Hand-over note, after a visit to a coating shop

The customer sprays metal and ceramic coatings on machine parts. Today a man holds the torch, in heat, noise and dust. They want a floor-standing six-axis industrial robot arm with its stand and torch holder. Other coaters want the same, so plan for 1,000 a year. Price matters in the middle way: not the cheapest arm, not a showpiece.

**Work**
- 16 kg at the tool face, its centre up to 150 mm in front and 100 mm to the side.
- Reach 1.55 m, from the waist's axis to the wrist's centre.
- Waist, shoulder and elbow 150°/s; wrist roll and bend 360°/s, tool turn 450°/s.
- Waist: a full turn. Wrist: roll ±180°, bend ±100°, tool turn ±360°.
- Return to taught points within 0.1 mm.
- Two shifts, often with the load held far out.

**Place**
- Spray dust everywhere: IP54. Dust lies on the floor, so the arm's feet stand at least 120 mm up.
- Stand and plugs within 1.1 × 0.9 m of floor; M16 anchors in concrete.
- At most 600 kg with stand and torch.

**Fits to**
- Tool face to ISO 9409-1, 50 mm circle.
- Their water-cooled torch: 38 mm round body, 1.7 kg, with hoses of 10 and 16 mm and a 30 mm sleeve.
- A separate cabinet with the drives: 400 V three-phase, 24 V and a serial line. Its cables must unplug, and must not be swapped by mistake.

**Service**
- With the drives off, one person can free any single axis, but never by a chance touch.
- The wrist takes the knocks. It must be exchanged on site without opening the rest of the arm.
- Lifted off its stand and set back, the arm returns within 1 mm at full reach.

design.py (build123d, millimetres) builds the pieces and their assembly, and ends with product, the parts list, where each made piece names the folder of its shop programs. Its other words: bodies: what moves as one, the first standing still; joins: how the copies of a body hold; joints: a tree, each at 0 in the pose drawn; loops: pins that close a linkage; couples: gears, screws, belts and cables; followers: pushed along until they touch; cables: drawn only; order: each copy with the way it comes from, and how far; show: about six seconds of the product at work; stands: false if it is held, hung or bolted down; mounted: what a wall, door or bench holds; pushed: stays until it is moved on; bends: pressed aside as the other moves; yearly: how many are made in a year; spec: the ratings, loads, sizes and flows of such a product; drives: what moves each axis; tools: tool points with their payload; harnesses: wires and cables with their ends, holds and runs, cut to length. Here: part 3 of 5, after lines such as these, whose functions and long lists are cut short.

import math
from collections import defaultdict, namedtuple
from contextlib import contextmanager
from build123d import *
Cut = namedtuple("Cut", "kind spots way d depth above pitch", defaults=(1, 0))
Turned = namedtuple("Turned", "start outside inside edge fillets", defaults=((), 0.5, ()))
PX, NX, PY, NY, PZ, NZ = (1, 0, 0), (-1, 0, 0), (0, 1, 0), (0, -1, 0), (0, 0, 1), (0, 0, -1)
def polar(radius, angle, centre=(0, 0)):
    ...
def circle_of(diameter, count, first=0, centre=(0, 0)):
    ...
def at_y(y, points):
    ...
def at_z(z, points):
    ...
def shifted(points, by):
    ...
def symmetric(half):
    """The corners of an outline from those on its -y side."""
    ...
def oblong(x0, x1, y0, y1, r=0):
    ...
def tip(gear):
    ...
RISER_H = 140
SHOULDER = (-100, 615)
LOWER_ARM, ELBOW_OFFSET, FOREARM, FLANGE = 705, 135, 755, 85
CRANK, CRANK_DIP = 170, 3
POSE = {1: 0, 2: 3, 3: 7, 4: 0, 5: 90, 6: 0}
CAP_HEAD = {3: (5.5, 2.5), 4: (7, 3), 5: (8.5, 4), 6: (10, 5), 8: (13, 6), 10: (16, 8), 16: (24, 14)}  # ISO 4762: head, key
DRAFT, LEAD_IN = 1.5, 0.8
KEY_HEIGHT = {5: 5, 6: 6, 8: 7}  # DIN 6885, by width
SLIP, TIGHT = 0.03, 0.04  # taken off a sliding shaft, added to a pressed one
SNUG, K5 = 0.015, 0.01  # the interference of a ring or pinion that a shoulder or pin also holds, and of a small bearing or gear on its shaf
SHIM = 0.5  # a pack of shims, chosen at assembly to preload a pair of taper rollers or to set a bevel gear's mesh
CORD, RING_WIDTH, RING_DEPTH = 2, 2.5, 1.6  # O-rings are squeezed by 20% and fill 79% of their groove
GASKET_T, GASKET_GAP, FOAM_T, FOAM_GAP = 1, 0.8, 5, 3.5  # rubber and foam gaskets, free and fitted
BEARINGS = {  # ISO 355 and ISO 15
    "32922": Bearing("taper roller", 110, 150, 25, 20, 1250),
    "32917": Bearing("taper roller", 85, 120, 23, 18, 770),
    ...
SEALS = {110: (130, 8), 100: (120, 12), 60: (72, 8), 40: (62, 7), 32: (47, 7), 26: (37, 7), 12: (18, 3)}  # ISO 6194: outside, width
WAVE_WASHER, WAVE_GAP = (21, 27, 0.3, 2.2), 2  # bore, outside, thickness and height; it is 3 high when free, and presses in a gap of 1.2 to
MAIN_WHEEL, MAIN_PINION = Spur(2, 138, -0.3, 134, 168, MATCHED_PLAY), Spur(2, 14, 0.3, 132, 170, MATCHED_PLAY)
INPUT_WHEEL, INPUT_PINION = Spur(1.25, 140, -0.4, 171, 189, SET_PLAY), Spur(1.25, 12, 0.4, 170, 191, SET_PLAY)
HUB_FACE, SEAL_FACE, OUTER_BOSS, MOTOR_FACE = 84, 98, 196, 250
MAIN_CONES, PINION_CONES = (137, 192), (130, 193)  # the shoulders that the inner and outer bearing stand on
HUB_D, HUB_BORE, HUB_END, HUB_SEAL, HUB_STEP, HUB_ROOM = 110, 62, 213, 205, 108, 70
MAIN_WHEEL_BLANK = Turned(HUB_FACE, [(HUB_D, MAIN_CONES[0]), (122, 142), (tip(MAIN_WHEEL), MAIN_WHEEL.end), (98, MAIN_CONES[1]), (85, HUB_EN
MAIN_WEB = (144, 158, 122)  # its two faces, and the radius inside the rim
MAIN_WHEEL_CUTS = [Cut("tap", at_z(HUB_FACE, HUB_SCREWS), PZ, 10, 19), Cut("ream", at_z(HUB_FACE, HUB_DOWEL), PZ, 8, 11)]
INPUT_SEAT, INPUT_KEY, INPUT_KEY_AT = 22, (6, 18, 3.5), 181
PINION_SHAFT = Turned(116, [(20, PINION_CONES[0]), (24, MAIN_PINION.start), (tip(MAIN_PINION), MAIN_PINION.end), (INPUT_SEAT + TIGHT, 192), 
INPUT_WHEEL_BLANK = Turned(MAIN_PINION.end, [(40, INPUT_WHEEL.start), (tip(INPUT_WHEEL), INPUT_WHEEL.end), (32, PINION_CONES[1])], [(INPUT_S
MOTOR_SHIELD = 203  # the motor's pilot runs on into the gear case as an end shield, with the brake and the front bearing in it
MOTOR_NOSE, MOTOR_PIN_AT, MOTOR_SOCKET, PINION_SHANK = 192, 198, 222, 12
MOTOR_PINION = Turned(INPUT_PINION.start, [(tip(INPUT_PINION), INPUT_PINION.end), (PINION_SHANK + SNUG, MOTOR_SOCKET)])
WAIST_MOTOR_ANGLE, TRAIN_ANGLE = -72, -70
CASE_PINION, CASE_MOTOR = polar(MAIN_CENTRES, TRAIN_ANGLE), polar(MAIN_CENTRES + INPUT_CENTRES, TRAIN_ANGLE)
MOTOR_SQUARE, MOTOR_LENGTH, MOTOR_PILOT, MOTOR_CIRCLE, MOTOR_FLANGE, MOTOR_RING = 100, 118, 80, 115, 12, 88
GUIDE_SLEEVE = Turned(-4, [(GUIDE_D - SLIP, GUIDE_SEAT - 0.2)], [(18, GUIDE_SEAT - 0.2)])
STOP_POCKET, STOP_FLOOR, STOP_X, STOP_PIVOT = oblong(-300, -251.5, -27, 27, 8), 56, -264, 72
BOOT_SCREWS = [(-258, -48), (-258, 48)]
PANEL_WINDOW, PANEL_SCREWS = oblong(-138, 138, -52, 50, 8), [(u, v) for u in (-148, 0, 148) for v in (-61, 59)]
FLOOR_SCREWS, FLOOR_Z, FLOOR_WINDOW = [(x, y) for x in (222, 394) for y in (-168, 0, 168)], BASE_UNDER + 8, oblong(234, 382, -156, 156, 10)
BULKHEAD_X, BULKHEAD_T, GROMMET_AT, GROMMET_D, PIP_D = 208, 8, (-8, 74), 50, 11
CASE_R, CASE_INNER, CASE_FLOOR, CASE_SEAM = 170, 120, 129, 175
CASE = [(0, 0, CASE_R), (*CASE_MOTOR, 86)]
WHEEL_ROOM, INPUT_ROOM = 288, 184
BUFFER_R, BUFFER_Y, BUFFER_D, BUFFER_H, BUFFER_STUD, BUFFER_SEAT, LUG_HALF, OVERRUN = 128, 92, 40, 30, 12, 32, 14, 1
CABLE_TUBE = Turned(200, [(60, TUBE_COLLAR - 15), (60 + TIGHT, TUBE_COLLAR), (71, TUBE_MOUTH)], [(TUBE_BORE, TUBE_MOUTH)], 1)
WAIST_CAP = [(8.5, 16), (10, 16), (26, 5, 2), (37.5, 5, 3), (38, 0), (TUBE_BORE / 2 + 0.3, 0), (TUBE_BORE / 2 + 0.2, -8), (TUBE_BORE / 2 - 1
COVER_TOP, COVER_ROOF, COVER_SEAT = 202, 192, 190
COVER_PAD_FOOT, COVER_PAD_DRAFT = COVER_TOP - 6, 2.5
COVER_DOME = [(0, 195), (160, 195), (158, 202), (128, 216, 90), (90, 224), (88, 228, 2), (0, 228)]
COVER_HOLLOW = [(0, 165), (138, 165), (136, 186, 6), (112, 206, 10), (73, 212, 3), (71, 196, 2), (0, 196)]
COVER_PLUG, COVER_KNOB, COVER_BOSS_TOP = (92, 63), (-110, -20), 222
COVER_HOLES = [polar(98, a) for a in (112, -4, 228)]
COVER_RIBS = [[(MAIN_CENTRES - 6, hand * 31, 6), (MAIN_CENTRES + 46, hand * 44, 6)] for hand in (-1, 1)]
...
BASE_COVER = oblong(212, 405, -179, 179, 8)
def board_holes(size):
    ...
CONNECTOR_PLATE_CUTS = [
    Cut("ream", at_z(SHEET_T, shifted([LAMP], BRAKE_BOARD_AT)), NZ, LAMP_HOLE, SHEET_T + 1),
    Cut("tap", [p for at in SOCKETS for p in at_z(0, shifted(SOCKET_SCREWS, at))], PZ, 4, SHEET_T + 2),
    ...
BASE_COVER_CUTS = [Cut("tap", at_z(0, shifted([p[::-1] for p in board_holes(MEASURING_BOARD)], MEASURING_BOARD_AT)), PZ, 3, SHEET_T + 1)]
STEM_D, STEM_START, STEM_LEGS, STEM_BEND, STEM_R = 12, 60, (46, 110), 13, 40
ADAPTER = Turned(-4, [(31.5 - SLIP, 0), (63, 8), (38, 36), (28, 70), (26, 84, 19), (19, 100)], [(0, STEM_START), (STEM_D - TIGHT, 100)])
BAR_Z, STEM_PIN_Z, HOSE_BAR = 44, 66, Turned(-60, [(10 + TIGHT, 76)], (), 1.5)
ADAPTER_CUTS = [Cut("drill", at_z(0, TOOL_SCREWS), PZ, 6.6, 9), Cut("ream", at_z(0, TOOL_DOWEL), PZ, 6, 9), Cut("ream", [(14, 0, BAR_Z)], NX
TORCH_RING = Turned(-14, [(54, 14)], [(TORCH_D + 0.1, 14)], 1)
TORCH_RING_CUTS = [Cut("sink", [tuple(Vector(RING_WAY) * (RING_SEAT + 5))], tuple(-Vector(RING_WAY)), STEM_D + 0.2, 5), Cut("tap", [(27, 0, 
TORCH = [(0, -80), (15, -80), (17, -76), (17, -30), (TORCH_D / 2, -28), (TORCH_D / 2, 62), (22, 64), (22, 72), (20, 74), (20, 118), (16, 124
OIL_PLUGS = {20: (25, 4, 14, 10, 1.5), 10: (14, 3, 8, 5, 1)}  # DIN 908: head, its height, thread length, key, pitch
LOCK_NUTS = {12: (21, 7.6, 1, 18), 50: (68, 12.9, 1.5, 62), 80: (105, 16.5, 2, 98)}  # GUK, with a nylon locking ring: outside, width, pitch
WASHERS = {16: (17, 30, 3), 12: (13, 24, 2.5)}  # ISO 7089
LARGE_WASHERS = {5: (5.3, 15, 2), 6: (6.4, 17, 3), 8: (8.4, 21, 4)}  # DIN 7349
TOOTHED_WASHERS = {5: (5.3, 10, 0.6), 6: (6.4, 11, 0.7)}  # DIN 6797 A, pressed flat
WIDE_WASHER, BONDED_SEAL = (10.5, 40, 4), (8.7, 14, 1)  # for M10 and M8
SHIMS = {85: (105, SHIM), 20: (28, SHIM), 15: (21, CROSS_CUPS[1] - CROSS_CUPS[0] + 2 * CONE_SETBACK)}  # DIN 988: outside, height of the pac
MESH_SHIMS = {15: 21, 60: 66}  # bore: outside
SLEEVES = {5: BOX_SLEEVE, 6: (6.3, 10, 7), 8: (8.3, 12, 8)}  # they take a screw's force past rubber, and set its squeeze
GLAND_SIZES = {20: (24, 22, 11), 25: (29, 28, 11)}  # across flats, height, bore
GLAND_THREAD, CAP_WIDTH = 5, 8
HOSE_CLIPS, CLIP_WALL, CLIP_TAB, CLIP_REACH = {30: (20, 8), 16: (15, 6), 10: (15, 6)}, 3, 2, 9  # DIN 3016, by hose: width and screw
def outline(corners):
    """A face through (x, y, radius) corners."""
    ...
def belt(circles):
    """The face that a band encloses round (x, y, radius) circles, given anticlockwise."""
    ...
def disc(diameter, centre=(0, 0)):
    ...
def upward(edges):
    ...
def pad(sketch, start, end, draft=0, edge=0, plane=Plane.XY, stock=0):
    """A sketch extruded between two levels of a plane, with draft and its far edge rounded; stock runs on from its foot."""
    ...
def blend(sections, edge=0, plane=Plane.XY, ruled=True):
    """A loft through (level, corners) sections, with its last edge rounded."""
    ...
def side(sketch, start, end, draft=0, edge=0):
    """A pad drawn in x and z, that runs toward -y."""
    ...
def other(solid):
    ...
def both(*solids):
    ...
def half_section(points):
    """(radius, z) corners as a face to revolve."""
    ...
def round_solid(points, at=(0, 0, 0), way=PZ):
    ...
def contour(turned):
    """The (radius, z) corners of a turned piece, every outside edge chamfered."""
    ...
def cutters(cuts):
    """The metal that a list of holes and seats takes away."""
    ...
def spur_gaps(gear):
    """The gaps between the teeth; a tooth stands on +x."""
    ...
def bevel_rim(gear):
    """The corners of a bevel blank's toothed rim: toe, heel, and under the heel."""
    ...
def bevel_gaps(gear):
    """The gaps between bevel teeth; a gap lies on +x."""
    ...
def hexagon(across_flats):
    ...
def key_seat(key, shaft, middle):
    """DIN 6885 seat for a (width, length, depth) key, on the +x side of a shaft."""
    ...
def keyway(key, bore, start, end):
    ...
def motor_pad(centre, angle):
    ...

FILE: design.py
def gear_cover_casting(stock=0):
    with BuildPart() as cover:
        add(pad(belt(CASE), CASE_SEAM, COVER_TOP, 3, 9, stock=stock))
        revolve(half_section(COVER_DOME))
        add(pad(belt([(*CASE_PINION, 38), (*CASE_MOTOR, 62)]), COVER_TOP - 4, 214, 8, 3))
        add([pad(disc(d, at), COVER_TOP - 4, COVER_BOSS_TOP, 5, 3) for d, at in ((64, CASE_PINION), (44, COVER_PLUG), (48, COVER_KNOB))])
        add([pad(disc(20, at), COVER_TOP, COVER_BOSS_TOP + 3, 4, 1) for at in COVER_HOLES])
        add([Rot(0, 0, TRAIN_ANGLE) * pad(belt(rib), COVER_TOP - 2, COVER_BOSS_TOP + 2, 5, 2) for rib in COVER_RIBS])
        add(pad(motor_pad(CASE_MOTOR, TRAIN_ANGLE), COVER_PAD_FOOT, MOTOR_FACE + stock, COVER_PAD_DRAFT))
        revolve(half_section(COVER_HOLLOW), mode=Mode.SUBTRACT)
        add([pad(disc(INPUT_ROOM, CASE_PINION), CASE_SEAM - 5, COVER_ROOF, 2, 2), pad(disc(76, CASE_MOTOR), COVER_ROOF - 22, MOTOR_FACE - 14, 3, 5)], mode=Mode.SUBTRACT)
    return cover.part


def make_left_gear_cover():
    with BuildPart() as cover:
        add(gear_cover_casting())
        add(cutters(GEAR_COVER_CUTS), mode=Mode.SUBTRACT)
    return cover.part


def make_right_gear_cover():
    with BuildPart() as cover:
        mirror(make_left_gear_cover(), Plane.XZ)
    return cover.part


def arm_body(wall=0):
    def section(front, rear, half):
        front, rear, half, c = front + wall, rear - wall, half - wall, ARM_CHAMFER - wall / 2
        return symmetric([(front, 0), (front + 1.5, c - half, 10), (front + c, -half, 10), (rear - 0.7 * c, -half, 8), (rear - 1.5, 0.7 * c - half, 8), (rear, 0)])

    rows = ARM_ROWS[:-1] if wall else ARM_ROWS
    return blend([(z, section(*sizes)) for z, *sizes in rows])


def lower_arm_casting(stock=0):
    with BuildPart() as arm:
        add(arm_body())
        add(arm_body(ARM_WALL), mode=Mode.SUBTRACT)
        add([side(disc(CHEEK_D), CHEEK_INNER - 2, CHEEK_OUTER[0], 3, 8), other(side(disc(CHEEK_D), CHEEK_INNER - 2, CHEEK_OUTER[1], 3, 3))])
        add(both(side(disc(HEAD_D + 2, (0, LOWER_ARM)), 0, HEAD_HALF + stock, 1.2)))
        add(both(side(ARM_LUG, ARM_ROWS[1][3] - 3, LUG_END, DRAFT, 2), side(LUG_ROOT, ARM_ROWS[1][3] - 3, CHEEK_OUTER[1] - 2, DRAFT, 2)))
        add([pad(corners, *ARM_PAD_FACES, 0, 2, Plane.YZ) for corners in (ARM_PAD, DAMPER_PAD)])
        add(side(ARM_BRIDGE, -ARM_ROWS[2][3] + ARM_WALL - 1, ARM_ROWS[2][3] - ARM_WALL + 1))
        add(pad(GATE_PAD, ARM_ROWS[1][1] + 5, ARM_ROWS[1][1], plane=Plane.YZ))
        add([pad(ARM_ARCH, -140, 110, plane=Plane.YZ), pad(HEAD_SLOT, -100, 60, plane=Plane.YZ)], mode=Mode.SUBTRACT)
        add([pad(window, 12, 60, plane=Plane.YZ) for window in (CRANK_WINDOW, DAMPER_WINDOW, EYE_WINDOW)], mode=Mode.SUBTRACT)
        add([side(disc(60), CHEEK_OUTER[0] + 1, 50, 2), other(side(disc(157), CHEEK_OUTER[1] + 1, 50, 2))], mode=Mode.SUBTRACT)
    return arm.part

def make_lower_arm():
    with BuildPart() as arm:
        add(lower_arm_casting())
        add(cutters(LOWER_ARM_CUTS + ARM_JIG_CUTS), mode=Mode.SUBTRACT)
    return arm.part


def make_bearing_carrier():
    with BuildPart() as carrier:
        revolve(half_section(contour(CARRIER)))
        add(cutters(CARRIER_CUTS), mode=Mode.SUBTRACT)
    return carrier.part


def crank_casting(stock=0):
    with BuildPart() as crank:
        add(pad(belt(CRANK_OUTLINE), LEVER_FACE, CRANK_WEB, 2, 3, stock=stock))
        add(pad(disc(CRANK_HUB), CRANK_WEB - 6, CRANK_PILOT_END + stock, 1.2))
        add(pad(belt([(86, 0, 26), (122, 0, 20)]), CRANK_WEB + 1, CRANK_WEB - 16, 6, 4), mode=Mode.SUBTRACT)
    return crank.part


def make_crank():
    with BuildPart() as crank:
        add(crank_casting())
        revolve(half_section(oblong((HUB_BORE - SLIP) / 2, CRANK_HUB / 2, HUB_FACE, CRANK_PILOT_END)), mode=Mode.SUBTRACT)
        add(cutters(CRANK_CUTS), mode=Mode.SUBTRACT)
    return crank.part


def rod_casting():
    with BuildPart() as rod:
        add(both(side(ROD, 0, ROD_HALF, 3, 5), side(ROD_GUSSET, 0, ROD_GUSSET_HALF, 3, 2)))
        add([side(disc(ROD_EYE, (0, z)), 0, face, 2, 2) for z in (0, LOWER_ARM) for face in (ROD_EYE_LEFT, -ROD_EYE_RIGHT)])
        add(both(*[side(disc(41, (0, z)), ROD_EYE_LEFT + 1, 0, 3) for z in (0, LOWER_ARM)]), mode=Mode.SUBTRACT)
    return rod.part


def make_parallel_rod():
    with BuildPart() as rod:
        add(rod_casting())
        add(cutters(ROD_CUTS), mode=Mode.SUBTRACT)
    return rod.part


def eye_pin(turned, cuts):
    with BuildPart() as pin:
        revolve(half_section(contour(turned)))
        revolve(half_section(oblong(CLIP_GROOVE / 2, PIN_SEAT, *PIN_GROOVE)), mode=Mode.SUBTRACT)
        add(cutters(cuts), mode=Mode.SUBTRACT)
    return pin.part


def make_crank_pin():
    return eye_pin(CRANK_PIN, CRANK_PIN_CUTS)


def make_rod_pin():
    return eye_pin(ROD_PIN, ROD_PIN_CUTS)


# ---- Gears of axes 1 to 3


def main_wheel_contour():
    """The turned outline; the dished web and the hub's cones stay as forged."""
    points, (low, high, rim) = contour(MAIN_WHEEL_BLANK), MAIN_WEB
    r, hubs = tip(MAIN_WHEEL) / 2, [MAIN_WHEEL_BLANK.outside[k][0] / 2 for k in (1, 3)]
    first = next(k for k, p in enumerate(points) if p[0] > rim)
    web = [(hubs[0] + 1, low), (rim - 14, low), (rim + 4, MAIN_WHEEL.start), (r - 1, MAIN_WHEEL.start), (r, MAIN_WHEEL.start + 1)]
    web += [(r, MAIN_WHEEL.end - 1), (r - 1, MAIN_WHEEL.end), (rim + 4, MAIN_WHEEL.end), (rim - 14, high), (hubs[1] + 3, high)]
    return [*points[:first - 1], *web, *points[first + 5:]]


def make_main_wheel():
    with BuildPart() as wheel:
        revolve(half_section(main_wheel_contour()))
        add(spur_gaps(MAIN_WHEEL), mode=Mode.SUBTRACT)
        add(cutters(MAIN_WHEEL_CUTS), mode=Mode.SUBTRACT)
    return wheel.part


def make_pinion_shaft():
    with BuildPart() as shaft:
        revolve(half_section(contour(PINION_SHAFT)))
        add([spur_gaps(MAIN_PINION), key_seat(INPUT_KEY, INPUT_SEAT, INPUT_KEY_AT)], mode=Mode.SUBTRACT)
    return shaft.part


def make_input_wheel():
    with BuildPart() as wheel:
        revolve(half_section(contour(INPUT_WHEEL_BLANK)))
        add([spur_gaps(INPUT_WHEEL), keyway(INPUT_KEY, INPUT_SEAT, INPUT_WHEEL_BLANK.start, PINION_CONES[1])], mode=Mode.SUBTRACT)
    return wheel.part


def make_motor_pinion():
    with BuildPart() as pinion:
        revolve(half_section(contour(MOTOR_PINION)))
        add([spur_gaps(INPUT_PINION), *cutters(cross_holes(PINION_SHANK, MOTOR_PIN_AT))], mode=Mode.SUBTRACT)
    return pinion.part


# ---- Upper arm


def cross_holes(diameter, *places, pin=CROSS_PIN):
    """Reamed holes for cross pins, through a hub or shaft along y."""
    return [Cut("ream", [(0, diameter / 2, z) for z in places], NY, pin, diameter + 1)]


def elbow_housing_casting(stock=0):
    centre, roll = (0, *AXIS_4), shifted([ROLL_SHAFT_AT], AXIS_4)[0]
    ear = side(EAR, EAR_INNER, EAR_OUTER, DRAFT, 5) - pad(EAR_TAPER, -60, 150)
    with BuildPart() as housing:
        add(round_solid(BARREL, centre, PX))
        add(pad(shifted(GEARCASE, AXIS_4), GEARCASE_SEAM, GEARCASE_FRONT, 3, 10, Plane.YZ, stock))
        add([*both(ear), side(EAR_BRIDGE, -EAR_INNER - 2, EAR_INNER + 2)])
        add(other(side(LEVER, EAR_INNER, LEVER_BACK, DRAFT, 3) - side(belt(CAP_POCKET), LEVER_BACK + 1, EAR_OUTER + 1, 3, 3)))
        add([*both(side(disc(EAR_BOSS), EAR_INNER, EAR_OUTER + 2 + stock, DRAFT)), side(EAR_RIB, EAR_OUTER - 6, EAR_OUTER + 4, 8, 2)])
        add(round_solid([(0, LEVER_FACE - stock), (LEVER_BOSS / 2, LEVER_FACE - stock), *LEVER_ROOT], at_y(0, [ROD_PIVOT])[0], PY))
        add([side(SIDE_PAD, 40, SIDE_PAD_FACE, 2, 2), other(side(disc(56, HOSE_BOSS), 40, GEARCASE_HALF, 2, 2))])
        add([side(disc(24, at), 40, BOSS_FACE, 2, 2) for at in (*SIDE_BOSSES, HOUSING_PLUG)])
        add(round_solid(BARREL_CORE, centre, PX), mode=Mode.SUBTRACT)
        add([pad(disc(d, at), GEARCASE_SEAM + 5, GEARCASE_FLOOR, 1, 2, Plane.YZ) for d, at in ((189, AXIS_4), (75, roll))], mode=Mode.SUBTRACT)
    return housing.part


def make_elbow_housing():
    with BuildPart() as housing:
        add(elbow_housing_casting())
        add(cutters(ELBOW_HOUSING_CUTS + ELBOW_ZERO_CUTS), mode=Mode.SUBTRACT)
    return housing.part


def make_elbow_journal():
    with BuildPart() as journal:
        revolve(half_section(contour(JOURNAL)))
    return journal.part


def make_elbow_cap():
    with BuildPart() as cap:
        revolve(half_section(ELBOW_CAP))
    return cap.part


def motor_plate_casting(stock=0):
    with BuildPart() as plate:
        add(pad(GEARCASE, GEARCASE_SEAM, WRIST_MOTOR_FACE + stock, 2, stock=stock))
        add(pad(oblong(-120, 120, -140, PLATE_STEP[1] + 2), WRIST_MOTOR_FACE + 5, PLATE_STEP[0], 3), mode=Mode.SUBTRACT)
        add([pad(room, GEARCASE_SEAM - 5, PLATE_ROOF, 2, 3) for room in (belt([(-24, 0, 68), (24, 0, 68), (0, 36, 60)]), disc(76, ROLL_SHAFT_AT))], mode=Mode.SUBTRACT)
        add(pad(disc(42, ROLL_SHAFT_AT), PLATE_ROOF + 1, ROLL_BEARINGS[1], 3))
    return plate.part


def make_motor_plate():
    with BuildPart() as plate:
        add(motor_plate_casting())
        add(cutters(MOTOR_PLATE_CUTS), mode=Mode.SUBTRACT)
    return plate.part


def box_casting(circles, bottom, top, posts, stock):
    """An open connection box with screw posts along its wall."""
    room = pad(belt([(x, y, r - BOX_WALL) for x, y, r in circles]), top + 3, bottom + BOX_WALL + 1, DRAFT, 2)
    with BuildPart() as box:
        add(pad(belt(circles), top, bottom - stock, DRAFT, stock=stock))
        add(room.cut(*[pad(disc(18, at), bottom, top + 4, DRAFT) for at in posts]), mode=Mode.SUBTRACT)
    return box.part


def rear_box_casting(stock=0):
    return box_casting(REAR_BOX, REAR_BOX_FRONT, REAR_BOX_BACK, REAR_LID_SCREWS, stock)


def make_rear_box():
    with BuildPart() as box:
        add(rear_box_casting())
        add(cutters(REAR_BOX_CUTS), mode=Mode.SUBTRACT)
    return box.part


def rear_lid_casting(stock=0):
    with BuildPart() as lid:
        add(pad(belt(REAR_BOX), REAR_BOX_BACK, REAR_BOX_BACK + REAR_LID_T, 3, 7, stock=stock))
        add(pad(belt([(x, y, r - 16) for x, y, r in REAR_BOX]), REAR_BOX_BACK - 3, REAR_BOX_BACK + REAR_LID_T - BOX_WALL, 5, 3), mode=Mode.SUBTRACT)
    return lid.part


def make_rear_lid():
    with BuildPart() as lid:
        add(rear_lid_casting())
        add(cutters(REAR_LID_CUTS), mode=Mode.SUBTRACT)
    return lid.part


def forearm_tube_casting(stock=0):
    bore = TUBE_CORE[0][0]
    with BuildPart() as tube:
        revolve(half_section([(0, TUBE_CONE[0][1]), *TUBE_CONE[:-1], *[(r, TUBE_CONE[-1][1] + stock) for r in (TUBE_CONE[-1][0], 0)]]))
        add(pad(WRIST_FLANGE, TUBE_FRONT - stock, TUBE_FRONT + TUBE_FLANGE_T, 0, 2))
        revolve(half_section(oblong(SPIGOT_BORE / 2 - stock, WRIST_SPIGOT / 2 + stock, TUBE_SPIGOT.start - stock, TUBE_FRONT) if stock else contour(TUBE_SPIGOT)))
        revolve(half_section(contour(TUBE_JOURNALS._replace(start=TUBE_JOURNALS.start - 2, outside=[(d + 2 * stock, z + stock) for d, z in TUBE_JOURNALS.outside]))))
        revolve(half_section([(0, TUBE_FRONT - 5), (bore, TUBE_FRONT - 5), *TUBE_CORE, (bore, TUBE_END + 5), (0, TUBE_END + 5)]), mode=Mode.SUBTRACT)
    return tube.part


def make_forearm_tube():
    with BuildPart() as tube:
        add(forearm_tube_casting())
        add([*cutters(FOREARM_TUBE_CUTS + TUBE_SEATS), key_seat(ROLL_KEY, ROLL_SEAT, ROLL_KEY_AT)], mode=Mode.SUBTRACT)
    return tube.part


def spur_gear(blank, teeth, *cuts):
    with BuildPart() as gear:
        revolve(half_section(contour(blank)))
        add([spur_gaps(teeth), *cuts], mode=Mode.SUBTRACT)
    return gear.part


def make_roll_wheel():
    return spur_gear(ROLL_WHEEL_BLANK, ROLL_WHEEL, keyway(ROLL_KEY, ROLL_SEAT, ROLL_WHEEL_BLANK.start, ROLL_HUB_END))


def make_roll_shaft():
    return spur_gear(ROLL_SHAFT, ROLL_PINION, *cutters(cross_holes(12, ROLL_PIN_AT)))


def make_roll_input_wheel():
    return spur_gear(ROLL_INPUT_BLANK, ROLL_INPUT, *cutters(cross_holes(20, ROLL_PIN_AT)))


def make_bend_wheel():
    return spur_gear(BEND_WHEEL_BLANK, BEND_WHEEL, keyway(BEND_KEY, BEND_SEAT, TUBE_END, BEND_WHEEL.end))


def make_turn_wheel():
    return spur_gear(TURN_WHEEL_BLANK, TURN_WHEEL, *cutters(cross_holes(20, TURN_PIN_AT)))


def wrist_pinion_blank(teeth):
    return Turned(teeth.start, [(tip(teeth), teeth.end), (WRIST_SHANK + SNUG, WRIST_SOCKET)], (), 0.4)


def make_long_pinion():
    return spur_gear(wrist_pinion_blank(LONG_PINION), LONG_PINION, *cutters(cross_holes(WRIST_SHANK, WRIST_PIN_AT, pin=WRIST_PIN)))


def make_short_pinion():
    return spur_gear(wrist_pinion_blank(SHORT_PINION), SHORT_PINION, *cutters(cross_holes(WRIST_SHANK, WRIST_PIN_AT, pin=WRIST_PIN)))


def make_bend_shaft():
    with BuildPart() as shaft:
        revolve(half_section(contour(BEND_SHAFT)))
        for z in BEND_GROOVES:
            revolve(half_section(oblong(CLIP_GROOVE / 2, BEND_SEAT, z, z + CLIP_WIDTH)), mode=Mode.SUBTRACT)
        add([key_seat(BEND_KEY, BEND_SEAT, z) for z in BEND_KEYS], mode=Mode.SUBTRACT)
    return shaft.part


def make_turn_shaft():
    with BuildPart() as shaft:
        revolve(half_section(contour(TURN_SHAFT)))
        add(cutters(cross_holes(12, *TURN_PINS)), mode=Mode.SUBTRACT)
    return shaft.part


def make_bend_pinion():
    return spur_gear(BEND_PINION_BLANK, SHAFT_PINION, keyway(BEND_KEY, BEND_SEAT, 0, WRIST_REAR - BEND_PLANE))


def make_turn_pinion():
    return spur_gear(TURN_PINION_BLANK, SHAFT_PINION, *cutters(cross_holes(20, TURN_PINION_PIN)))


# ---- Wrist


def wrist_housing_casting(stock=0):
    flipped = lambda corners: [(x, -z, *r) for x, z, *r in corners]
    with BuildPart() as housing:
        add([side(belt(LEFT_CHEEK), 0, FORK_SEAM + stock, 1.1), other(side(disc(RIGHT_CHEEK_D + 2), 0, FORK_SEAM + stock, 1.1))])
        add([pad(WRIST_BLOCK, 20, WRIST_FLOOR, plane=Plane.YZ), pad(WRIST_FLANGE, WRIST_REAR + stock, WRIST_FLOOR - 6, 0, 5, Plane.YZ)])
        add([side(disc(22, WRIST_PLUG), 50, FORK_SEAM + 2, 2), side(WRIST_PAD, 60, WRIST_PAD_FACE, 5, 1)])
        add([other(side(belt(rib), 60, FORK_SEAM - 0.5, 8, 2)) for rib in CHEEK_RIBS])
        add(side(disc(TILT_D + 4), -FORK_GAP, FORK_GAP), mode=Mode.SUBTRACT)
        add([side(shape, -FORK_GAP, FORK_GAP) for shape in (oblong(-90, 25, -90, 90), NOSE_POCKET, flipped(NOSE_POCKET))], mode=Mode.SUBTRACT)
        add([side(shape, -34, 34) for shape in (FLANGE_RELIEF, flipped(FLANGE_RELIEF))], mode=Mode.SUBTRACT)
        add(both(side(disc(BEVEL_ROOM), FORK_SEAM + 3, FORK_FLOOR, 1.1) - side(disc(91), FORK_FLOOR - 1, FORK_BOSS, 2)), mode=Mode.SUBTRACT)
        add([side(FORK_SLOT, -FORK_SLOT_HALF, FORK_SLOT_HALF), *both(side(PINION_POCKET, FORK_FLOOR + 1, POCKET_FLOOR, 3))], mode=Mode.SUBTRACT)
        add(pad(belt(GEAR_POCKET), WRIST_REAR + 3, WRIST_FLOOR + stock, 1, 0, Plane.YZ), mode=Mode.SUBTRACT)
    return housing.part


def make_wrist_housing():
    with BuildPart() as housing:
        add(wrist_housing_casting())
        add(cutters(WRIST_HOUSING_CUTS + KEEPER_CUTS + WRIST_JIG_CUTS), mode=Mode.SUBTRACT)
    return housing.part


def left_wrist_cover_casting(stock=0):
    with BuildPart() as cover:
        add(pad(belt([(x, y, r - 1) for x, y, r in LEFT_CHEEK]), FORK_SEAM, WRIST_COVER_TOP, 3, 4, stock=stock))
        revolve(half_section(LEFT_COVER_BOSS))
        add(pad(disc(118), FORK_SEAM - 3, FORK_SEAM + 5, 8, 2), mode=Mode.SUBTRACT)
    return cover.part


def make_left_wrist_cover():
    with BuildPart() as cover:
        add(left_wrist_cover_casting())
        add(cutters(LEFT_COVER_CUTS), mode=Mode.SUBTRACT)
    return cover.part


def make_right_wrist_cover():
    with BuildPart() as cover:
        revolve(half_section(contour(RIGHT_COVER)))
        add(cutters(RIGHT_COVER_CUTS), mode=Mode.SUBTRACT)
    return cover.part


def tilt_body_casting(stock=0):
    with BuildPart() as body:
        add(both(side(disc(TILT_D), 0, TILT_RIM, DRAFT), side(disc(TILT_HUB), TILT_RIM - 1, TILT_HALF + stock, 3)))
        add(pad(disc(TILT_NOSE_D), -TILT_D / 2 + 8, -TILT_NOSE - stock, 0, 0, Plane.YZ))
    return body.part


def make_tilt_body():
    with BuildPart() as body:
        add(tilt_body_casting())
        add(cutters(TILT_BODY_CUTS + TILT_JIG_CUTS), mode=Mode.SUBTRACT)
    return body.part


def bevel_pinion_contour():
    rim = bevel_rim(BEVEL_PINION)
    return [(0, rim[0][1]), *rim, (rim[-1][0], PINION_STEM.start), (BEARING_SEAT / 2, PINION_STEM.start), *contour(PINION_STEM)[2:]]


def bevel_wheel_contour(hub, back, bore):
    """A bevel wheel whose apex lies on the pinion's axis, with its hub, the (radius, z) of the step in its back, and its bore."""
    rim = shifted(bevel_rim(BEVEL_WHEEL), (0, PINION_Y))
    return [*hub, (hub[-1][0], WHEEL_WEB), (rim[0][0], WHEEL_WEB), *rim, (rim[-1][0] - 1, WHEEL_BACK), (back[0], WHEEL_BACK), back, (bore / 2, back[1]), (bore / 2, hub[0][1] + 0.5), (bore / 2 + 0.5, hub[0][1])]


def bend_bevel_contour():
    pilot = (BEND_PILOT - SLIP) / 2
    return bevel_wheel_contour([(pilot - 0.5, TILT_HALF - 2), (pilot, TILT_HALF - 1.5), (pilot, TILT_HALF), (29.5, TILT_HALF), (30, TILT_HALF + 0.5), (30, TILT_SHOULDER), (33, TILT_SHOULDER)], (30, BEND_SCREW_SEAT), 25)

def turn_bevel_contour():
    return bevel_wheel_contour([(14, TRUNNION_END + SHIM)], (14, TURN_HUB_END), GEAR_BORE)


def mitre_rim():
    """A mitre's toothed rim, with its back cone carried on to its back."""
    rim = bevel_rim(MITRE)
    return [*rim[:-1], (sum(rim[-1]) - MITRE_BACK, MITRE_BACK)]


def cross_shaft_contour():
    shaft = Turned(MITRE_BACK, [(BEARING_SEAT, TURN_HUB_END - 2), (CROSS_THREAD[0], CROSS_THREAD[2])])
    return [(0, mitre_rim()[0][1]), *mitre_rim(), (BEARING_SEAT / 2, MITRE_BACK), *contour(shaft)[2:]]


def flange_mitre_contour():
    recess, hub, bore, end = 11, 13, GEAR_BORE / 2, FLANGE_CONES[0] - SHIM
    return [(recess, mitre_rim()[0][1]), *mitre_rim(), (hub, MITRE_BACK), (hub, end), (bore + 0.5, end), (bore, end - 0.5), (bore, MITRE_SEAT), (recess, MITRE_SEAT)]


def make_bevel_pinion():
    with BuildPart() as pinion:
        revolve(half_section(bevel_pinion_contour()))
        add([*bevel_gaps(BEVEL_PINION), key_seat(PINION_KEY, BEARING_SEAT, PINION_KEY_AT)], mode=Mode.SUBTRACT)
    return pinion.part


def make_bend_bevel_wheel():
    with BuildPart() as wheel:
        revolve(half_section(bend_bevel_contour()))
        add([Pos(0, 0, PINION_Y) * gap for gap in bevel_gaps(BEVEL_WHEEL)], mode=Mode.SUBTRACT)
        add(cutters(BEND_BEVEL_CUTS), mode=Mode.SUBTRACT)
    return wheel.part


def make_turn_bevel_wheel():
    with BuildPart() as wheel:
        revolve(half_section(turn_bevel_contour()))
        add([Pos(0, 0, PINION_Y) * gap for gap in bevel_gaps(BEVEL_WHEEL)], mode=Mode.SUBTRACT)
        add(keyway(GEAR_KEY, GEAR_BORE, TRUNNION_END, TURN_HUB_END), mode=Mode.SUBTRACT)
    return wheel.part


def make_cross_shaft():
    with BuildPart() as shaft:
        revolve(half_section(cross_shaft_contour()))
        add([*bevel_gaps(MITRE), key_seat(GEAR_KEY, BEARING_SEAT, TURN_KEY_AT)], mode=Mode.SUBTRACT)
    return shaft.part


def make_flange_mitre():
    with BuildPart() as gear:
        revolve(half_section(flange_mitre_contour()))
        add([Rot(0, 0, 180 / MITRE.teeth) * gap for gap in bevel_gaps(MITRE)], mode=Mode.SUBTRACT)
        add(keyway(GEAR_KEY, GEAR_BORE, MITRE_SEAT, FLANGE_CONES[0]), mode=Mode.SUBTRACT)
    return gear.part


def make_tool_flange():
    with BuildPart() as flange:
        revolve(half_section(contour(TOOL_FLANGE)))
        add([key_seat(GEAR_KEY, BEARING_SEAT, MITRE_KEY_AT), *cutters(TOOL_FLANGE_CUTS)], mode=Mode.SUBTRACT)
    return flange.part


def make_trunnion():
    with BuildPart() as trunnion:
        revolve(half_section(contour(TRUNNION)))
        add(cutters(TRUNNION_CUTS), mode=Mode.SUBTRACT)
    return trunnion.part


def make_wrist_gear():
    return spur_gear(WRIST_GEAR_BLANK, WRIST_GEAR, keyway(PINION_KEY, BEARING_SEAT, 0, WRIST_GEAR_LENGTH))


def make_gear_spacer():
    return turned_piece(GEAR_SPACER)


def make_flange_sleeve():
    return turned_piece(FLANGE_SLEEVE)


def make_flange_spacer():
    with BuildPart() as spacer:
        revolve(half_section(contour(FLANGE_SPACER)))
    return spacer.part


def make_pinion_spacer():
    with BuildPart() as spacer:
        revolve(half_section(contour(PINION_SPACER)))
    return spacer.part


# ---- Sheet pieces, riser and fittings


def strip_section(strip):
    """The side view of a bent strip, whose first leg lies on the x axis."""
    t, heading, edges = strip.t, 0, []
    rails = [(0, 0), (0, t)]
    edges.append(Edge.make_line(*rails))
    for leg, bend in zip(strip.legs, (*strip.bends, 0)):
        ends = [polar(leg, heading, p) for p in rails]
        edges += [Edge.make_line(a, b) for a, b in zip(rails, ends)]
        rails = ends
        if bend:
            hand = math.copysign(90, bend)
            radii = (2 * t, t) if bend > 0 else (t, 2 * t)
            centre = polar(radii[0], heading + hand, rails[0])
            arcs = [[polar(r, heading - hand + bend * f, centre) for f in (0, 0.5, 1)] for r in radii]
            edges += [Edge.make_three_point_arc(*arc) for arc in arcs]
            rails, heading = [arc[-1] for arc in arcs], heading + bend
    return upward([*edges, Edge.make_line(*rails)])


def bent_strip(strip, holes=(), cuts=()):
    with BuildPart() as part:
        extrude(Plane.XZ * strip_section(strip), strip.width / 2, both=True)
        for tool in [*[pad(disc(d, (x, y)), 0, strip.t) for x, y, d in holes], *cutters(cuts)]:
            add(tool, mode=Mode.SUBTRACT)
    return part.part


def plate(corners, t, holes=(), windows=(), cuts=()):
    with BuildPart() as part:
        extrude(outline(corners), t)
        for opening in [*[disc(d, (x, y)) for x, y, d in holes], *map(outline, windows)]:
            extrude(opening, t, mode=Mode.SUBTRACT)
        if cuts:
            add(cutters(cuts), mode=Mode.SUBTRACT)
    return part.part


def sized(points, diameter):
    return [(x, y, diameter) for x, y in points]


PLATES = {
    "Floor plate": (FLOOR_PLATE, PLATE_T, [(0, 0, RISER_HOLE), *sized(ANCHORS, 20)]),
    "Top plate": (TOP_PLATE, PLATE_T, [(0, 0, RISER_HOLE)], (), TOP_PLATE_CUTS),
    "Levelling pad": (LEVEL_PAD, PAD_T, [(0, 0, 20)]),
    "Rear web": (REAR_WEB, WEB_T),
    "Stop plate": (STOP_PLATE, SHEET_T, [(0, 0, 10.4)]),
    "Connector plate": (CONNECTOR_PLATE, SHEET_T, sized(PANEL_SCREWS, 6.6) + shifted(sized(BUTTONS, BUTTON_HOLE), BRAKE_BOARD_AT), [shifted(SOCKET_CUTOUT, at) for at in SOCKETS], CONNECTOR_PLATE_CUTS),
    "Base cover": (BASE_COVER, SHEET_T, sized(FLOOR_SCREWS, 5.5), (), BASE_COVER_CUTS),
    "Bearing keeper": (KEEPER, KEEPER_T, sized(KEEPER_SCREWS, 4.5)),
    "Button guard": (GUARD, GUARD_T, (), [GUARD_SLOT], [Cut("drill", at_z(0, GUARD_SCREWS), PZ, 4.5, GUARD_T + 1)]),
}


def box_mouth(circles, posts):
    return belt([(x, y, r - BOX_WALL) for x, y, r in circles]).cut(*[disc(18, at) for at in posts]).face()


GASKETS = {  # outline, thickness, holes, window
    "Floor gasket": (outline(BASE_COVER), FOAM_T, sized(FLOOR_SCREWS, PIP_D + 1), outline(FLOOR_WINDOW)),
    "Panel gasket": (outline(CONNECTOR_PLATE), FOAM_T, sized(PANEL_SCREWS, PIP_D + 1), outline(PANEL_WINDOW)),
    "Motor box gasket": (disc(92), GASKET_T, sized(MOTOR_BOX_SCREWS, 5.5), disc(RESOLVER_D + 1)),
    "Motor lid gasket": (belt(MOTOR_BOX), GASKET_T, sized(MOTOR_LID_SCREWS, 4.2), box_mouth(MOTOR_BOX, MOTOR_LID_SCREWS)),
    "Rear box gasket": (disc(70), CUSHION_T, sized(WRIST_END_SCREWS, BOX_SLEEVE[1]), disc(WRIST_OPENING)),
    "Rear lid gasket": (belt(REAR_BOX), GASKET_T, sized(REAR_LID_SCREWS, 5.5), box_mouth(REAR_BOX, REAR_LID_SCREWS)),
    "Left wrist gasket": (belt([(x, y, r - 1) for x, y, r in LEFT_CHEEK]), GASKET_T, sized(LEFT_COVER_HOLES, 4.2), disc(BEVEL_ROOM - 1)),
    "Right wrist gasket": (disc(RIGHT_CHEEK_D - 0.5), GASKET_T, sized(RIGHT_COVER_SCREWS, 4.2), disc(BEVEL_ROOM - 1)),
}


def gasket(face, t, holes, window):
    with BuildPart() as part:
        extrude(face, t)
        for opening in [window, *[disc(d, (x, y)) for x, y, d in holes]]:
            extrude(opening, t, mode=Mode.SUBTRACT)
    return part.part


def make_floor_gasket():
    return gasket(*GASKETS["Floor gasket"])


def make_panel_gasket():
    return gasket(*GASKETS["Panel gasket"])


def make_motor_box_gasket():
    return gasket(*GASKETS["Motor box gasket"])


def make_motor_lid_gasket():
    return gasket(*GASKETS["Motor lid gasket"])


def make_rear_box_gasket():
    return gasket(*GASKETS["Rear box gasket"])


def make_rear_lid_gasket():
    return gasket(*GASKETS["Rear lid gasket"])


def make_left_wrist_gasket():
    return gasket(*GASKETS["Left wrist gasket"])


def make_right_wrist_gasket():
    return gasket(*GASKETS["Right wrist gasket"])


def make_bearing_keeper():
    return plate(*PLATES["Bearing keeper"])


def make_floor_plate():
    return plate(*PLATES["Floor plate"])


def make_top_plate():
    with BuildPart() as top:
        add(plate(*PLATES["Top plate"]))
        add(cutters(TOP_PLATE_SEATS), mode=Mode.SUBTRACT)
    return top.part


def make_button_guard():
    return plate(*PLATES["Button guard"])


def make_levelling_pad():
    return plate(*PLATES["Levelling pad"])


def make_rear_web():
    return plate(*PLATES["Rear web"])


def make_stop_plate():
    return plate(*PLATES["Stop plate"])


def make_connector_plate():
    return plate(*PLATES["Connector plate"])


def make_base_cover():
    return plate(*PLATES["Base cover"])


def make_riser_web():
    return bent_strip(RISER_WEB)


def slotted_bracket(strip, slots):
    with BuildPart() as bracket:
        add(bent_strip(strip, CABLE_BRACKET_HOLES))
        add([pad(slot, strip.legs[0], BRACKET_REACH, plane=Plane.YZ) for slot in slots], mode=Mode.SUBTRACT)
    return bracket.part


def make_cable_bracket():
    return slotted_bracket(CABLE_BRACKET, TIE_SLOTS)


def make_cable_mast():
    return slotted_bracket(CABLE_MAST, MAST_SLOTS)


def make_cable_rail():
    return bent_strip(CABLE_RAIL, cuts=CABLE_RAIL_CUTS)


def make_riser_post():
    with BuildPart() as post:
        with BuildSketch():
            RectangleRounded(POST, POST, 2 * POST_WALL)
            RectangleRounded(POST - 2 * POST_WALL, POST - 2 * POST_WALL, POST_WALL, mode=Mode.SUBTRACT)
        extrude(amount=WEB_H)
    return post.part


def turned_piece(turned, cuts=()):
    with BuildPart() as part:
        revolve(half_section(contour(turned)))
        if cuts:
            add(cutters(cuts), mode=Mode.SUBTRACT)
    return part.part


def make_cable_tube():
    return turned_piece(CABLE_TUBE)


def make_waist_cap():
    with BuildPart() as cap:
        revolve(half_section(WAIST_CAP))
    return cap.part


def make_clamp_disc():
    return turned_piece(CLAMP_DISC, CLAMP_DISC_CUTS)


def make_elbow_sleeve():
    return turned_piece(ELBOW_SLEEVE)


def make_guide_sleeve():
    return turned_piece(GUIDE_SLEEVE)


def make_stop_pin():
    return turned_piece(STOP_PIN, STOP_PIN_CUTS)


def boot_body():
    with BuildPart() as body:
        add(pad(belt(BOOT_FLANGE), 0, BOOT_T, 3, 2))
        add([pad(belt([(0, -half, r), (0, half, r)]), bottom, top, 5, 3) for half, r, bottom, top in BOOT_FOLDS])
    return body.part


def boot_cores():
    """The hollow of the boot with the hole for the pin, and the two screw holes."""
    hollow = pad(belt([(0, -5, 13), (0, 5, 13)]), 0, BOOT_FOLDS[1][3] - 3, 3) + pad(disc(20), 0, BOOT_FOLDS[-1][3], 1)
    return [hollow, *[pad(disc(SLEEVES[6][1] + 0.3, at), 0, BOOT_T, 1) for at in shifted(BOOT_SCREWS, (-STOP_X, 0))]]


def make_stop_boot():
    with BuildPart() as boot:
        add(boot_body())
        add(boot_cores(), mode=Mode.SUBTRACT)
    return boot.part


def make_elbow_damper():
    with BuildPart() as damper:
        add([pad(DAMPER, 0, hand * DAMPER_HALF, 0.6) for hand in (-1, 1)])
        add(cutters(DAMPER_CUTS), mode=Mode.SUBTRACT)
    return damper.part


def make_rod_damper():
    bed = pad(NOSE_BED, -ROD_HALF, ROD_HALF, plane=Plane.ZY) & pad(oblong(-BED_HALF, BED_HALF, 430, 560), ROD_DAMPER_BACK, 0, 1)
    with BuildPart() as damper:
        add([pad(corners, ROD_DAMPER_SEAT, end, 0.6) for corners, end in ((ROD_DAMPER, ROD_DAMPER_BACK), (DAMPER_TAB, ROD_DAMPER_TAB), (DAMPER_PLUG, ARM_BRIDGE[1][0]))])
        add(pad(DAMPER_TONGUE, NOSE[0][0], ARM_BRIDGE[1][0], 0.6))
        add([pad(DAMPER_CHANNEL, ROD_DAMPER_BACK, CHANNEL_FLOOR, 1), bed, *cutters(ROD_DAMPER_CUTS)], mode=Mode.SUBTRACT)
    return damper.part


def motor_box_casting(stock=0):
    return box_casting(MOTOR_BOX, 0, MOTOR_BOX_H, MOTOR_LID_SCREWS, stock)


def make_motor_box():
    with BuildPart() as box:
        add(motor_box_casting())
        add(cutters(MOTOR_BOX_CUTS), mode=Mode.SUBTRACT)
    return box.part


def motor_lid_casting(stock=0):
    with BuildPart() as lid:
        add([pad(belt(MOTOR_BOX), 0, MOTOR_LID_T, 3, 1.5, stock=stock), pad(disc(54), 1, MOTOR_LID_T + 2, 10, 1)])
    return lid.part


def make_motor_lid():
    with BuildPart() as lid:
        add(motor_lid_casting())
        add(cutters(MOTOR_LID_CUTS), mode=Mode.SUBTRACT)
    return lid.part


def bare_board(size):
    return plate(oblong(-size[0] / 2, size[0] / 2, -size[1] / 2, size[1] / 2), BOARD_T, sized(board_holes(size), 3.2))


def make_brake_board():
    return bare_board(BRAKE_BOARD)


def make_measuring_board():
    return bare_board(MEASURING_BOARD)


# ---- Torch holder


def make_torch_adapter():
    return turned_piece(ADAPTER, ADAPTER_CUTS + cross_holes(28, STEM_PIN_Z))


def make_hose_bar():
    return turned_piece(HOSE_BAR)


def stem_end():
    """(x, z) of the stem's far end."""
    knee = polar(STEM_R, 180 - STEM_BEND, (STEM_R, STEM_START + STEM_LEGS[0]))
    return polar(STEM_LEGS[1], 90 - STEM_BEND, knee)


def make_torch_stem():
    knee = STEM_START + STEM_LEGS[0]
    pivot = Axis((STEM_R, 0, knee), PY)
    section = Pos(0, 0, knee) * disc(STEM_D)
    with BuildPart() as stem:
        extrude(section, -STEM_LEGS[0])
        revolve(section, pivot, STEM_BEND)
        extrude(section.rotate(pivot, STEM_BEND), STEM_LEGS[1])
        add(cutters(cross_holes(STEM_D, STEM_PIN_Z)), mode=Mode.SUBTRACT)
    return stem.part


def make_torch_ring():
    return turned_piece(TORCH_RING, TORCH_RING_CUTS)


# ---- Bought parts


def revolved(points, *hollows):
    with BuildPart() as part:
        revolve(half_section(points))
        if hollows:
            add(hollows, mode=Mode.SUBTRACT)
    return part.part


def shank(d, length):
    return [(0, -length), (d / 2 - 0.5, -length), (d / 2, 0.5 - length), (d / 2, 0)]


def make_screw(d, length):
    head, key = CAP_HEAD[d]
    return revolved([*shank(d, length), (head / 2, 0), (head / 2, 0.9 * d), (head / 2 - 0.1 * d, d), (0, d)], pad(hexagon(key), 0.45 * d, d))


def make_button_screw(d, length):
    return revolved([*shank(d, length), (0.875 * d, 0), (0.875 * d, 0.1 * d), (0.7 * d, 0.37 * d), (0.4 * d, 0.55 * d), (0, 0.55 * d)], pad(hexagon(0.625 * d), 0.2 * d, d))


def make_set_screw(d, length):
    return revolved([*shank(d, length), (0, 0)], pad(hexagon(d / 2), -d / 2, 0))


def hex_bolt(d, length):
    with BuildPart() as bolt:
        extrude(hexagon(1.5 * d), 0.625 * d)
        revolve(half_section([(0, 0), (d, 0), (d, 0.48 * d), (0.75 * d, 0.625 * d), (0, 0.625 * d)]), mode=Mode.INTERSECT)
        revolve(half_section([*shank(d, length), (0, 0)]))
    return bolt.part


def make_base_bolt():
    return hex_bolt(16, 70)


def make_anchor_bolt():
    return hex_bolt(16, PAD_T + PLATE_T + WASHERS[16][2])  # drawn down to the floor


def make_pivot_screw():
    return revolved([*shifted(shank(8, 13), (0, -PIVOT_SHOULDER)), (4.99, -PIVOT_SHOULDER), (4.99, 0), (8, 0), (8, 7), (0, 7)], pad(hexagon(5), 3, 7))


def make_tie_rod(d, length):
    return revolved([*shank(d, length), (0, 0)])


def make_nut(d):
    with BuildPart() as nut:
        extrude(hexagon(1.5 * d), 0.9 * d)
        add(pad(disc(1.41 * d), 0.9 * d, 1.2 * d, 18))
        extrude(disc(d), 1.2 * d, mode=Mode.SUBTRACT)
    return nut.part


def flat_ring(bore, outside, width):
    return revolved(oblong(bore / 2, outside / 2, 0, width))


def make_washer(d):
    return flat_ring(*WASHERS[d])


def make_large_washer(d):
    return flat_ring(*LARGE_WASHERS[d])


def make_wide_washer():
    return flat_ring(*WIDE_WASHER)


def make_bonded_seal():
    return flat_ring(*BONDED_SEAL)


def make_shim_pack(d):
    """Several thin rings, drawn as one"""
    return flat_ring(d + 0.1, *SHIMS[d])


def make_mesh_shim(d):
    return flat_ring(d + 0.1, MESH_SHIMS[d], SHIM)


def make_toothed_washer(d):
    bore, outside, t = TOOTHED_WASHERS[d]
    return revolved(oblong(bore / 2, outside / 2, 0, t), *[Rot(0, 0, 45 * k) * pad(oblong(outside / 2 - 1, outside, -0.7, 0.7), 0, t) for k in range(8)])


def make_wave_washer():
    bore, outside, t, height = WAVE_WASHER
    rims = [Edge.make_spline([Vector(*polar(d / 2, angle), (height - t) * math.sin(math.radians(1.5 * angle)) ** 2) for angle in range(0, 360, 10)], periodic=True) for d in (bore, outside)]
    with BuildPart() as washer:
        add(Solid.extrude(Face.make_surface_from_curves(*rims), (0, 0, t)))
    return washer.part


def clip_eye(d):
    """(x, z) of a hose's middle, from the foot of its clip's screw."""
    return d / 2 + CLIP_WALL + CLIP_REACH, d / 2 + CLIP_WALL


def make_hose_clip(d):
    width, screw = HOSE_CLIPS[d]
    with BuildPart() as clip:
        extrude(outline(symmetric([(-width / 2, -width / 2, width / 3), (clip_eye(d)[0], -width / 2)])), CLIP_TAB)
        extrude(Plane.XZ * disc(d + 2 * CLIP_WALL - 0.2, clip_eye(d)), width / 2 + 1.5, both=True)
        extrude(Plane.XZ * disc(d, clip_eye(d)), width, both=True, mode=Mode.SUBTRACT)
        extrude(disc(screw + 0.4), CLIP_TAB, mode=Mode.SUBTRACT)
    return clip.part


def make_spacer_sleeve(d):
    return flat_ring(*SLEEVES[d])


def make_o_ring(bore):
    with BuildPart() as ring:
        Torus((bore + CORD) / 2, CORD / 2)
    return ring.part


def make_grommet():
    r, bore = GROMMET_D / 2, 8
    return revolved([(bore, -3), (r + 5, -3), (r + 5, 0), (r, 0), (r, BULKHEAD_T), (r + 2, BULKHEAD_T), (r - 1, BULKHEAD_T + 3), (bore, BULKHEAD_T + 3)])


def make_button_cap():
    r = BUTTON_HOLE / 2
    return revolved([(4.6, -1.5), (r, -1.5), (r + 0.6, 0), (r, 0), (r, SHEET_T), (8, SHEET_T), (8, SHEET_T + 1), (0, SHEET_T + 1.5), (0, 3.5), (4.6, 3.5)])


def make_light_pipe():
    return revolved([*shifted(shank(LAMP_HOLE, 12), (0, SHEET_T)), (3.5, SHEET_T), (3, SHEET_T + 1), (0, SHEET_T + 1)])


def make_dowel(d, length):
    return revolved(contour(Turned(0, [(d, length)], (), 0.4)))


def make_spring_pin(d, length):
    """ISO 8752, whose wall is a fifth of its diameter, as it sits in its hole."""
    r, inner, lead = d / 2, 0.3 * d, 0.18 * d
    return revolved([(inner, 0), (r - 0.2, 0), (r, lead), (r, length - lead), (r - 0.2, length), (inner, length)], pad(oblong(0, d, -0.15, 0.15), 0, length))


def make_key(width, length):
    return pad(belt([(0, hand * (length - width) / 2, width / 2) for hand in (-1, 1)]), 0, KEY_HEIGHT[width], plane=Plane.YZ)


def make_lock_nut(d):
    outside, width, _, face = LOCK_NUTS[d]
    slots = [Rot(0, 0, 90 * k) * pad(oblong(outside / 2 - 2 - d / 50, outside, -d / 20 - 1, d / 20 + 1), 0, width) for k in range(4)]
    return revolved([(d / 2, 0), (face / 2, 0), (outside / 2, 1.5), (outside / 2, width), (d / 2, width)], *slots)


def make_shaft_circlip():
    return revolved(oblong(CLIP_GROOVE / 2, 15, 0, 1.2), pad(oblong(-20, 0, -2, 2), 0, 2))


def make_bore_circlip():
    return revolved(oblong(ROD_BEARING.outside / 2 - 3.2, EYE_GROOVE[0] / 2, 0, EYE_CLIP), pad(oblong(0, 30, -5, 5), 0, EYE_CLIP))


def make_oil_plug(d):
    head, height, length, key, _ = OIL_PLUGS[d]
    return revolved([*shank(d, length), (head / 2, 0), (head / 2, height - 0.5), (head / 2 - 0.5, height), (0, height)], pad(hexagon(key), -2, height))


def make_shaft_seal(d):
    outside, w = SEALS[d]
    shape = [(0.93, 0), (1, 0.1), (1, 0.9), (0.93, 1), (0.74, 1), (0.72, 0.28), (0.4, 0.28), (0.4, 0.9), (0.2, 0.95), (0, 0.72), (0.2, 0.28), (0.02, 0.06), (0.22, 0)]
    return revolved([(d / 2 + a * (outside - d) / 2, b * w) for a, b in shape])

def make_end_cap(d):
    return revolved([(0, 0), (d / 2, 0), (d / 2, CAP_WIDTH - 0.6), (d / 2 - 0.5, CAP_WIDTH), (d / 2 - 2.5, CAP_WIDTH), (d / 2 - 2.5, 2), (0, 2)])


def raceway(bearing):
    """The radii at which the two rings part, at the outer ring's back and front."""
    high = (bearing.outside - bearing.bore) / 2
    return [bearing.bore / 2 + f * high for f in ((0.62, 0.86) if bearing.kind == "taper roller" else (0.7, 0.7))]


def make_outer_ring(name):
    b = BEARINGS[name]
    back, front = raceway(b)
    lips = [] if b.kind == "taper roller" else [(front, 0.7 * b.cup), (front + 0.1 * b.cup, 0.5 * b.cup), (front, 0.3 * b.cup)]
    return revolved([(back, 0), (b.outside / 2 - 0.4, 0), (b.outside / 2, 0.4), (b.outside / 2, b.cup - 0.4), (b.outside / 2 - 0.4, b.cup), (front, b.cup), *lips])


def make_inner_ring(name):
    """The inner ring with its cage of balls or rollers, drawn as one body"""
    b = BEARINGS[name]
    back, front = raceway(b)
    r, w, rib = b.bore / 2, b.width, b.bore / 2 + 0.16 * (b.outside - b.bore)
    if b.kind == "taper roller":
        cage = [(rib, 0.15 * w), *[(back + (front - back) * f - 0.04, f * b.cup) for f in (0.2, 0.95)], (rib, 0.85 * w)]
    else:
        cage = [(rib, 0.3 * w), (front - 0.06, 0.3 * w), (front + 0.1 * w - 0.06, 0.5 * w), (front - 0.06, 0.7 * w), (rib, 0.7 * w)]
    low = CONE_SETBACK * (b.kind == "taper roller")
    return revolved([(r, low + 0.5), (r + 0.5, low), (rib, low), *cage, (rib, w), (r + 0.5, w), (r, w - 0.5)])


def servo_body(square, length, flange, pilot, circle, screw, shaft, shield=3):
    """A servo motor's housing, with its brake and resolver inside."""
    half, notch = square / 2, circle / math.sqrt(8) - screw
    corner = [(half, notch - 1, 1.5), (notch + 2, notch - 1), (notch - 1, notch + 2), (notch - 1, half, 1.5)]
    section = [(*polar(math.hypot(x, y), math.degrees(math.atan2(y, x)) + 90 * k), *r) for k in range(4) for x, y, *r in corner]
    with BuildPart() as motor:
        extrude(outline(oblong(-half, half, -half, half, 7)), flange)
        extrude(outline(section), length)
        for z in (0.25 * length, 0.88 * length):
            add(pad(disc(2 * square), z, z + 1) - pad(oblong(1 - half, half - 1, 1 - half, half - 1), z, z + 1), mode=Mode.SUBTRACT)
        add(pad(disc(pilot - SLIP), 0, -shield, 0, 0.8))
        add([pad(disc(screw + 1, at), 0, flange) for at in circle_of(circle, 4, 45)], mode=Mode.SUBTRACT)
        add([pad(disc(shaft + 0.1), -shield, 0.8 * length), pad(disc(square / 2 + 0.6), 0.25 * length - 0.05, 0.7 * length + 0.05)], mode=Mode.SUBTRACT)
    return motor.part


def servo_rotor(square, length, shaft, nose, socket, bore, pin_at, pin):
    return revolved(contour(Turned(nose, [(shaft, 0.25 * length), (square / 2, 0.7 * length), (shaft, 0.8 * length - 1)], [(bore, socket), (0, 0.8 * length - 1)], 0.3)), *cutters(cross_holes(shaft, pin_at, pin=pin)))


def make_main_motor():
    with BuildPart() as motor:
        add(servo_body(MOTOR_SQUARE, MOTOR_LENGTH, MOTOR_FLANGE, MOTOR_PILOT, MOTOR_CIRCLE, 8, 24, MOTOR_FACE - MOTOR_SHIELD))
        add(pad(disc(RESOLVER_D), MOTOR_LENGTH, MOTOR_LENGTH + RESOLVER_H))
        add(pad(oblong(SOCKET_X, 40, -40, 40), MOTOR_LENGTH + 4, MOTOR_LENGTH + RESOLVER_H), mode=Mode.SUBTRACT)
        add([pad(disc(5, at), MOTOR_LENGTH - 10, MOTOR_LENGTH) for at in MOTOR_BOX_SCREWS], mode=Mode.SUBTRACT)
    return motor.part


def make_main_rotor():
    return servo_rotor(MOTOR_SQUARE, MOTOR_LENGTH, 24, MOTOR_NOSE - MOTOR_FACE, MOTOR_SOCKET - MOTOR_FACE, PINION_SHANK, MOTOR_PIN_AT - MOTOR_FACE, CROSS_PIN)


def make_wrist_motor():
    with BuildPart() as motor:
        add(servo_body(WRIST_SQUARE, WRIST_MOTOR_LENGTH, WRIST_MOTOR_FLANGE, WRIST_PILOT, WRIST_CIRCLE, 5, 16))
        add(both(side(MOTOR_PANEL, WRIST_SQUARE / 2 - MOTOR_PANEL_DEPTH, WRIST_SQUARE / 2)), mode=Mode.SUBTRACT)
        add([pad(disc(5, at), WRIST_MOTOR_LENGTH - 10, WRIST_MOTOR_LENGTH) for at in WRIST_END_SCREWS], mode=Mode.SUBTRACT)
    return motor.part


def make_wrist_rotor():
    return servo_rotor(WRIST_SQUARE, WRIST_MOTOR_LENGTH, 16, WRIST_MOTOR_NOSE - WRIST_MOTOR_FACE, WRIST_SOCKET - WRIST_MOTOR_FACE, WRIST_SHANK, WRIST_PIN_AT - WRIST_MOTOR_FACE, WRIST_PIN)


def make_gland(d):
    across, height, bore = GLAND_SIZES[d]
    with BuildPart() as gland:
        add([pad(disc(d), -GLAND_THREAD, height - 6), pad(hexagon(across), 0, 4), pad(hexagon(across), 7, height - 5), pad(disc(across - 0.5), height - 5, height, 0, 3)])
        add(pad(disc(bore), -GLAND_THREAD, height), mode=Mode.SUBTRACT)
    return gland.part


def make_blanking_plug():
    with BuildPart() as plug:
        add([pad(disc(20), -GLAND_THREAD, 0), pad(hexagon(22), 0, 4)])
    return plug.part


def make_buffer():
    return revolved([*shank(8, BUFFER_STUD), (BUFFER_D / 2, 0), (BUFFER_D / 2, BUFFER_H, 4), (0, BUFFER_H)])


def make_standoff(d, length):
    with BuildPart() as standoff:
        add([pad(hexagon(5.5), 0, length), pad(disc(d), -4, 0)])
        add(pad(disc(d), length - 6, length), mode=Mode.SUBTRACT)
    return standoff.part


def make_battery():
    with BuildPart() as battery:
        add([pad(oblong(-42, 42, -14, 14, 4), 0, 3), pad(oblong(-29, 29, -17, 17, 4), 0, 20, 0, 3)])
        add([pad(disc(3.4, at), 0, 3) for at in BATTERY_SCREWS], mode=Mode.SUBTRACT)
    return battery.part


def make_socket():
    with BuildPart() as socket:
        add(pad(oblong(-21.5, 21.5, -SOCKET_FLANGE / 2, SOCKET_FLANGE / 2, 4), 0, 4))
        add(pad(oblong(-21.5, 21.5, -SOCKET_LENGTH / 2, SOCKET_LENGTH / 2, 5), 4, SOCKET_H))
        add(pad(oblong(-17, 17, -INSERT_LENGTH / 2, INSERT_LENGTH / 2, 2), -8, 0))
        add([pad(oblong(y - 7, y + 7, 10, SOCKET_H + HOOD_PEG + 7, 5), hand * 21.5, hand * 22.7, plane=Plane.YZ) for y in LATCHES for hand in (-1, 1)])
        add([pad(disc(6.2, (y, SOCKET_H + HOOD_PEG)), -25, 25, plane=Plane.YZ) for y in LATCHES], mode=Mode.SUBTRACT)
        add([pad(disc(4.5, at), 0, 4) for at in SOCKET_SCREWS], mode=Mode.SUBTRACT)
    return socket.part


def make_plug_hood():
    with BuildPart() as hood:
        add(pad(oblong(-21.4, 21.4, -SOCKET_LENGTH / 2, SOCKET_LENGTH / 2, 7), 0, HOOD_H, 0, 5))
        add([pad(disc(6, (y, HOOD_PEG)), -22.1, 22.1, plane=Plane.YZ) for y in LATCHES])
        add([side(Pos(0, HOOD_ENTRY) * hexagon(30), *HOOD_GLAND[:2]), side(disc(27, (0, HOOD_ENTRY)), *HOOD_GLAND[1:], 0, 4)])
    return hood.part


def make_torch():
    return revolved(TORCH)


FLIP = Rot(180, 0, 0)
LEFT, RIGHT, REARWARD = Plane.XZ.location, Plane((0, 0, 0), x_dir=PX, z_dir=PY).location, Plane.YZ.location
BASE_AT = Pos(0, 0, RISER_H)
FRAME_AT = BASE_AT * Rot(0, 0, POSE[1])
SHOULDER_AT = FRAME_AT * Pos(SHOULDER[0], 0, SHOULDER[1])
ARM_AT = SHOULDER_AT * Rot(0, -POSE[2], 0)
CRANK_ANGLE = POSE[2] + POSE[3] - CRANK_DIP
CRANK_AT = SHOULDER_AT * Rot(0, -CRANK_ANGLE, 0)
ROD_AT = CRANK_AT * Pos(CRANK, 0, 0) * Rot(0, CRANK_ANGLE - POSE[2], 0)
UPPER_AT = ARM_AT * Pos(0, 0, LOWER_ARM) * Rot(0, -POSE[3], 0)
GEARS_AT = UPPER_AT * Pos(0, 0, ELBOW_OFFSET) * REARWARD
WRIST_AT = UPPER_AT * Pos(-FOREARM, 0, ELBOW_OFFSET)
TILT_AT = WRIST_AT * Rot(0, -POSE[5], 0)
SPINDLE_AT = TILT_AT * Plane((0, 0, 0), x_dir=NZ, z_dir=NX).location
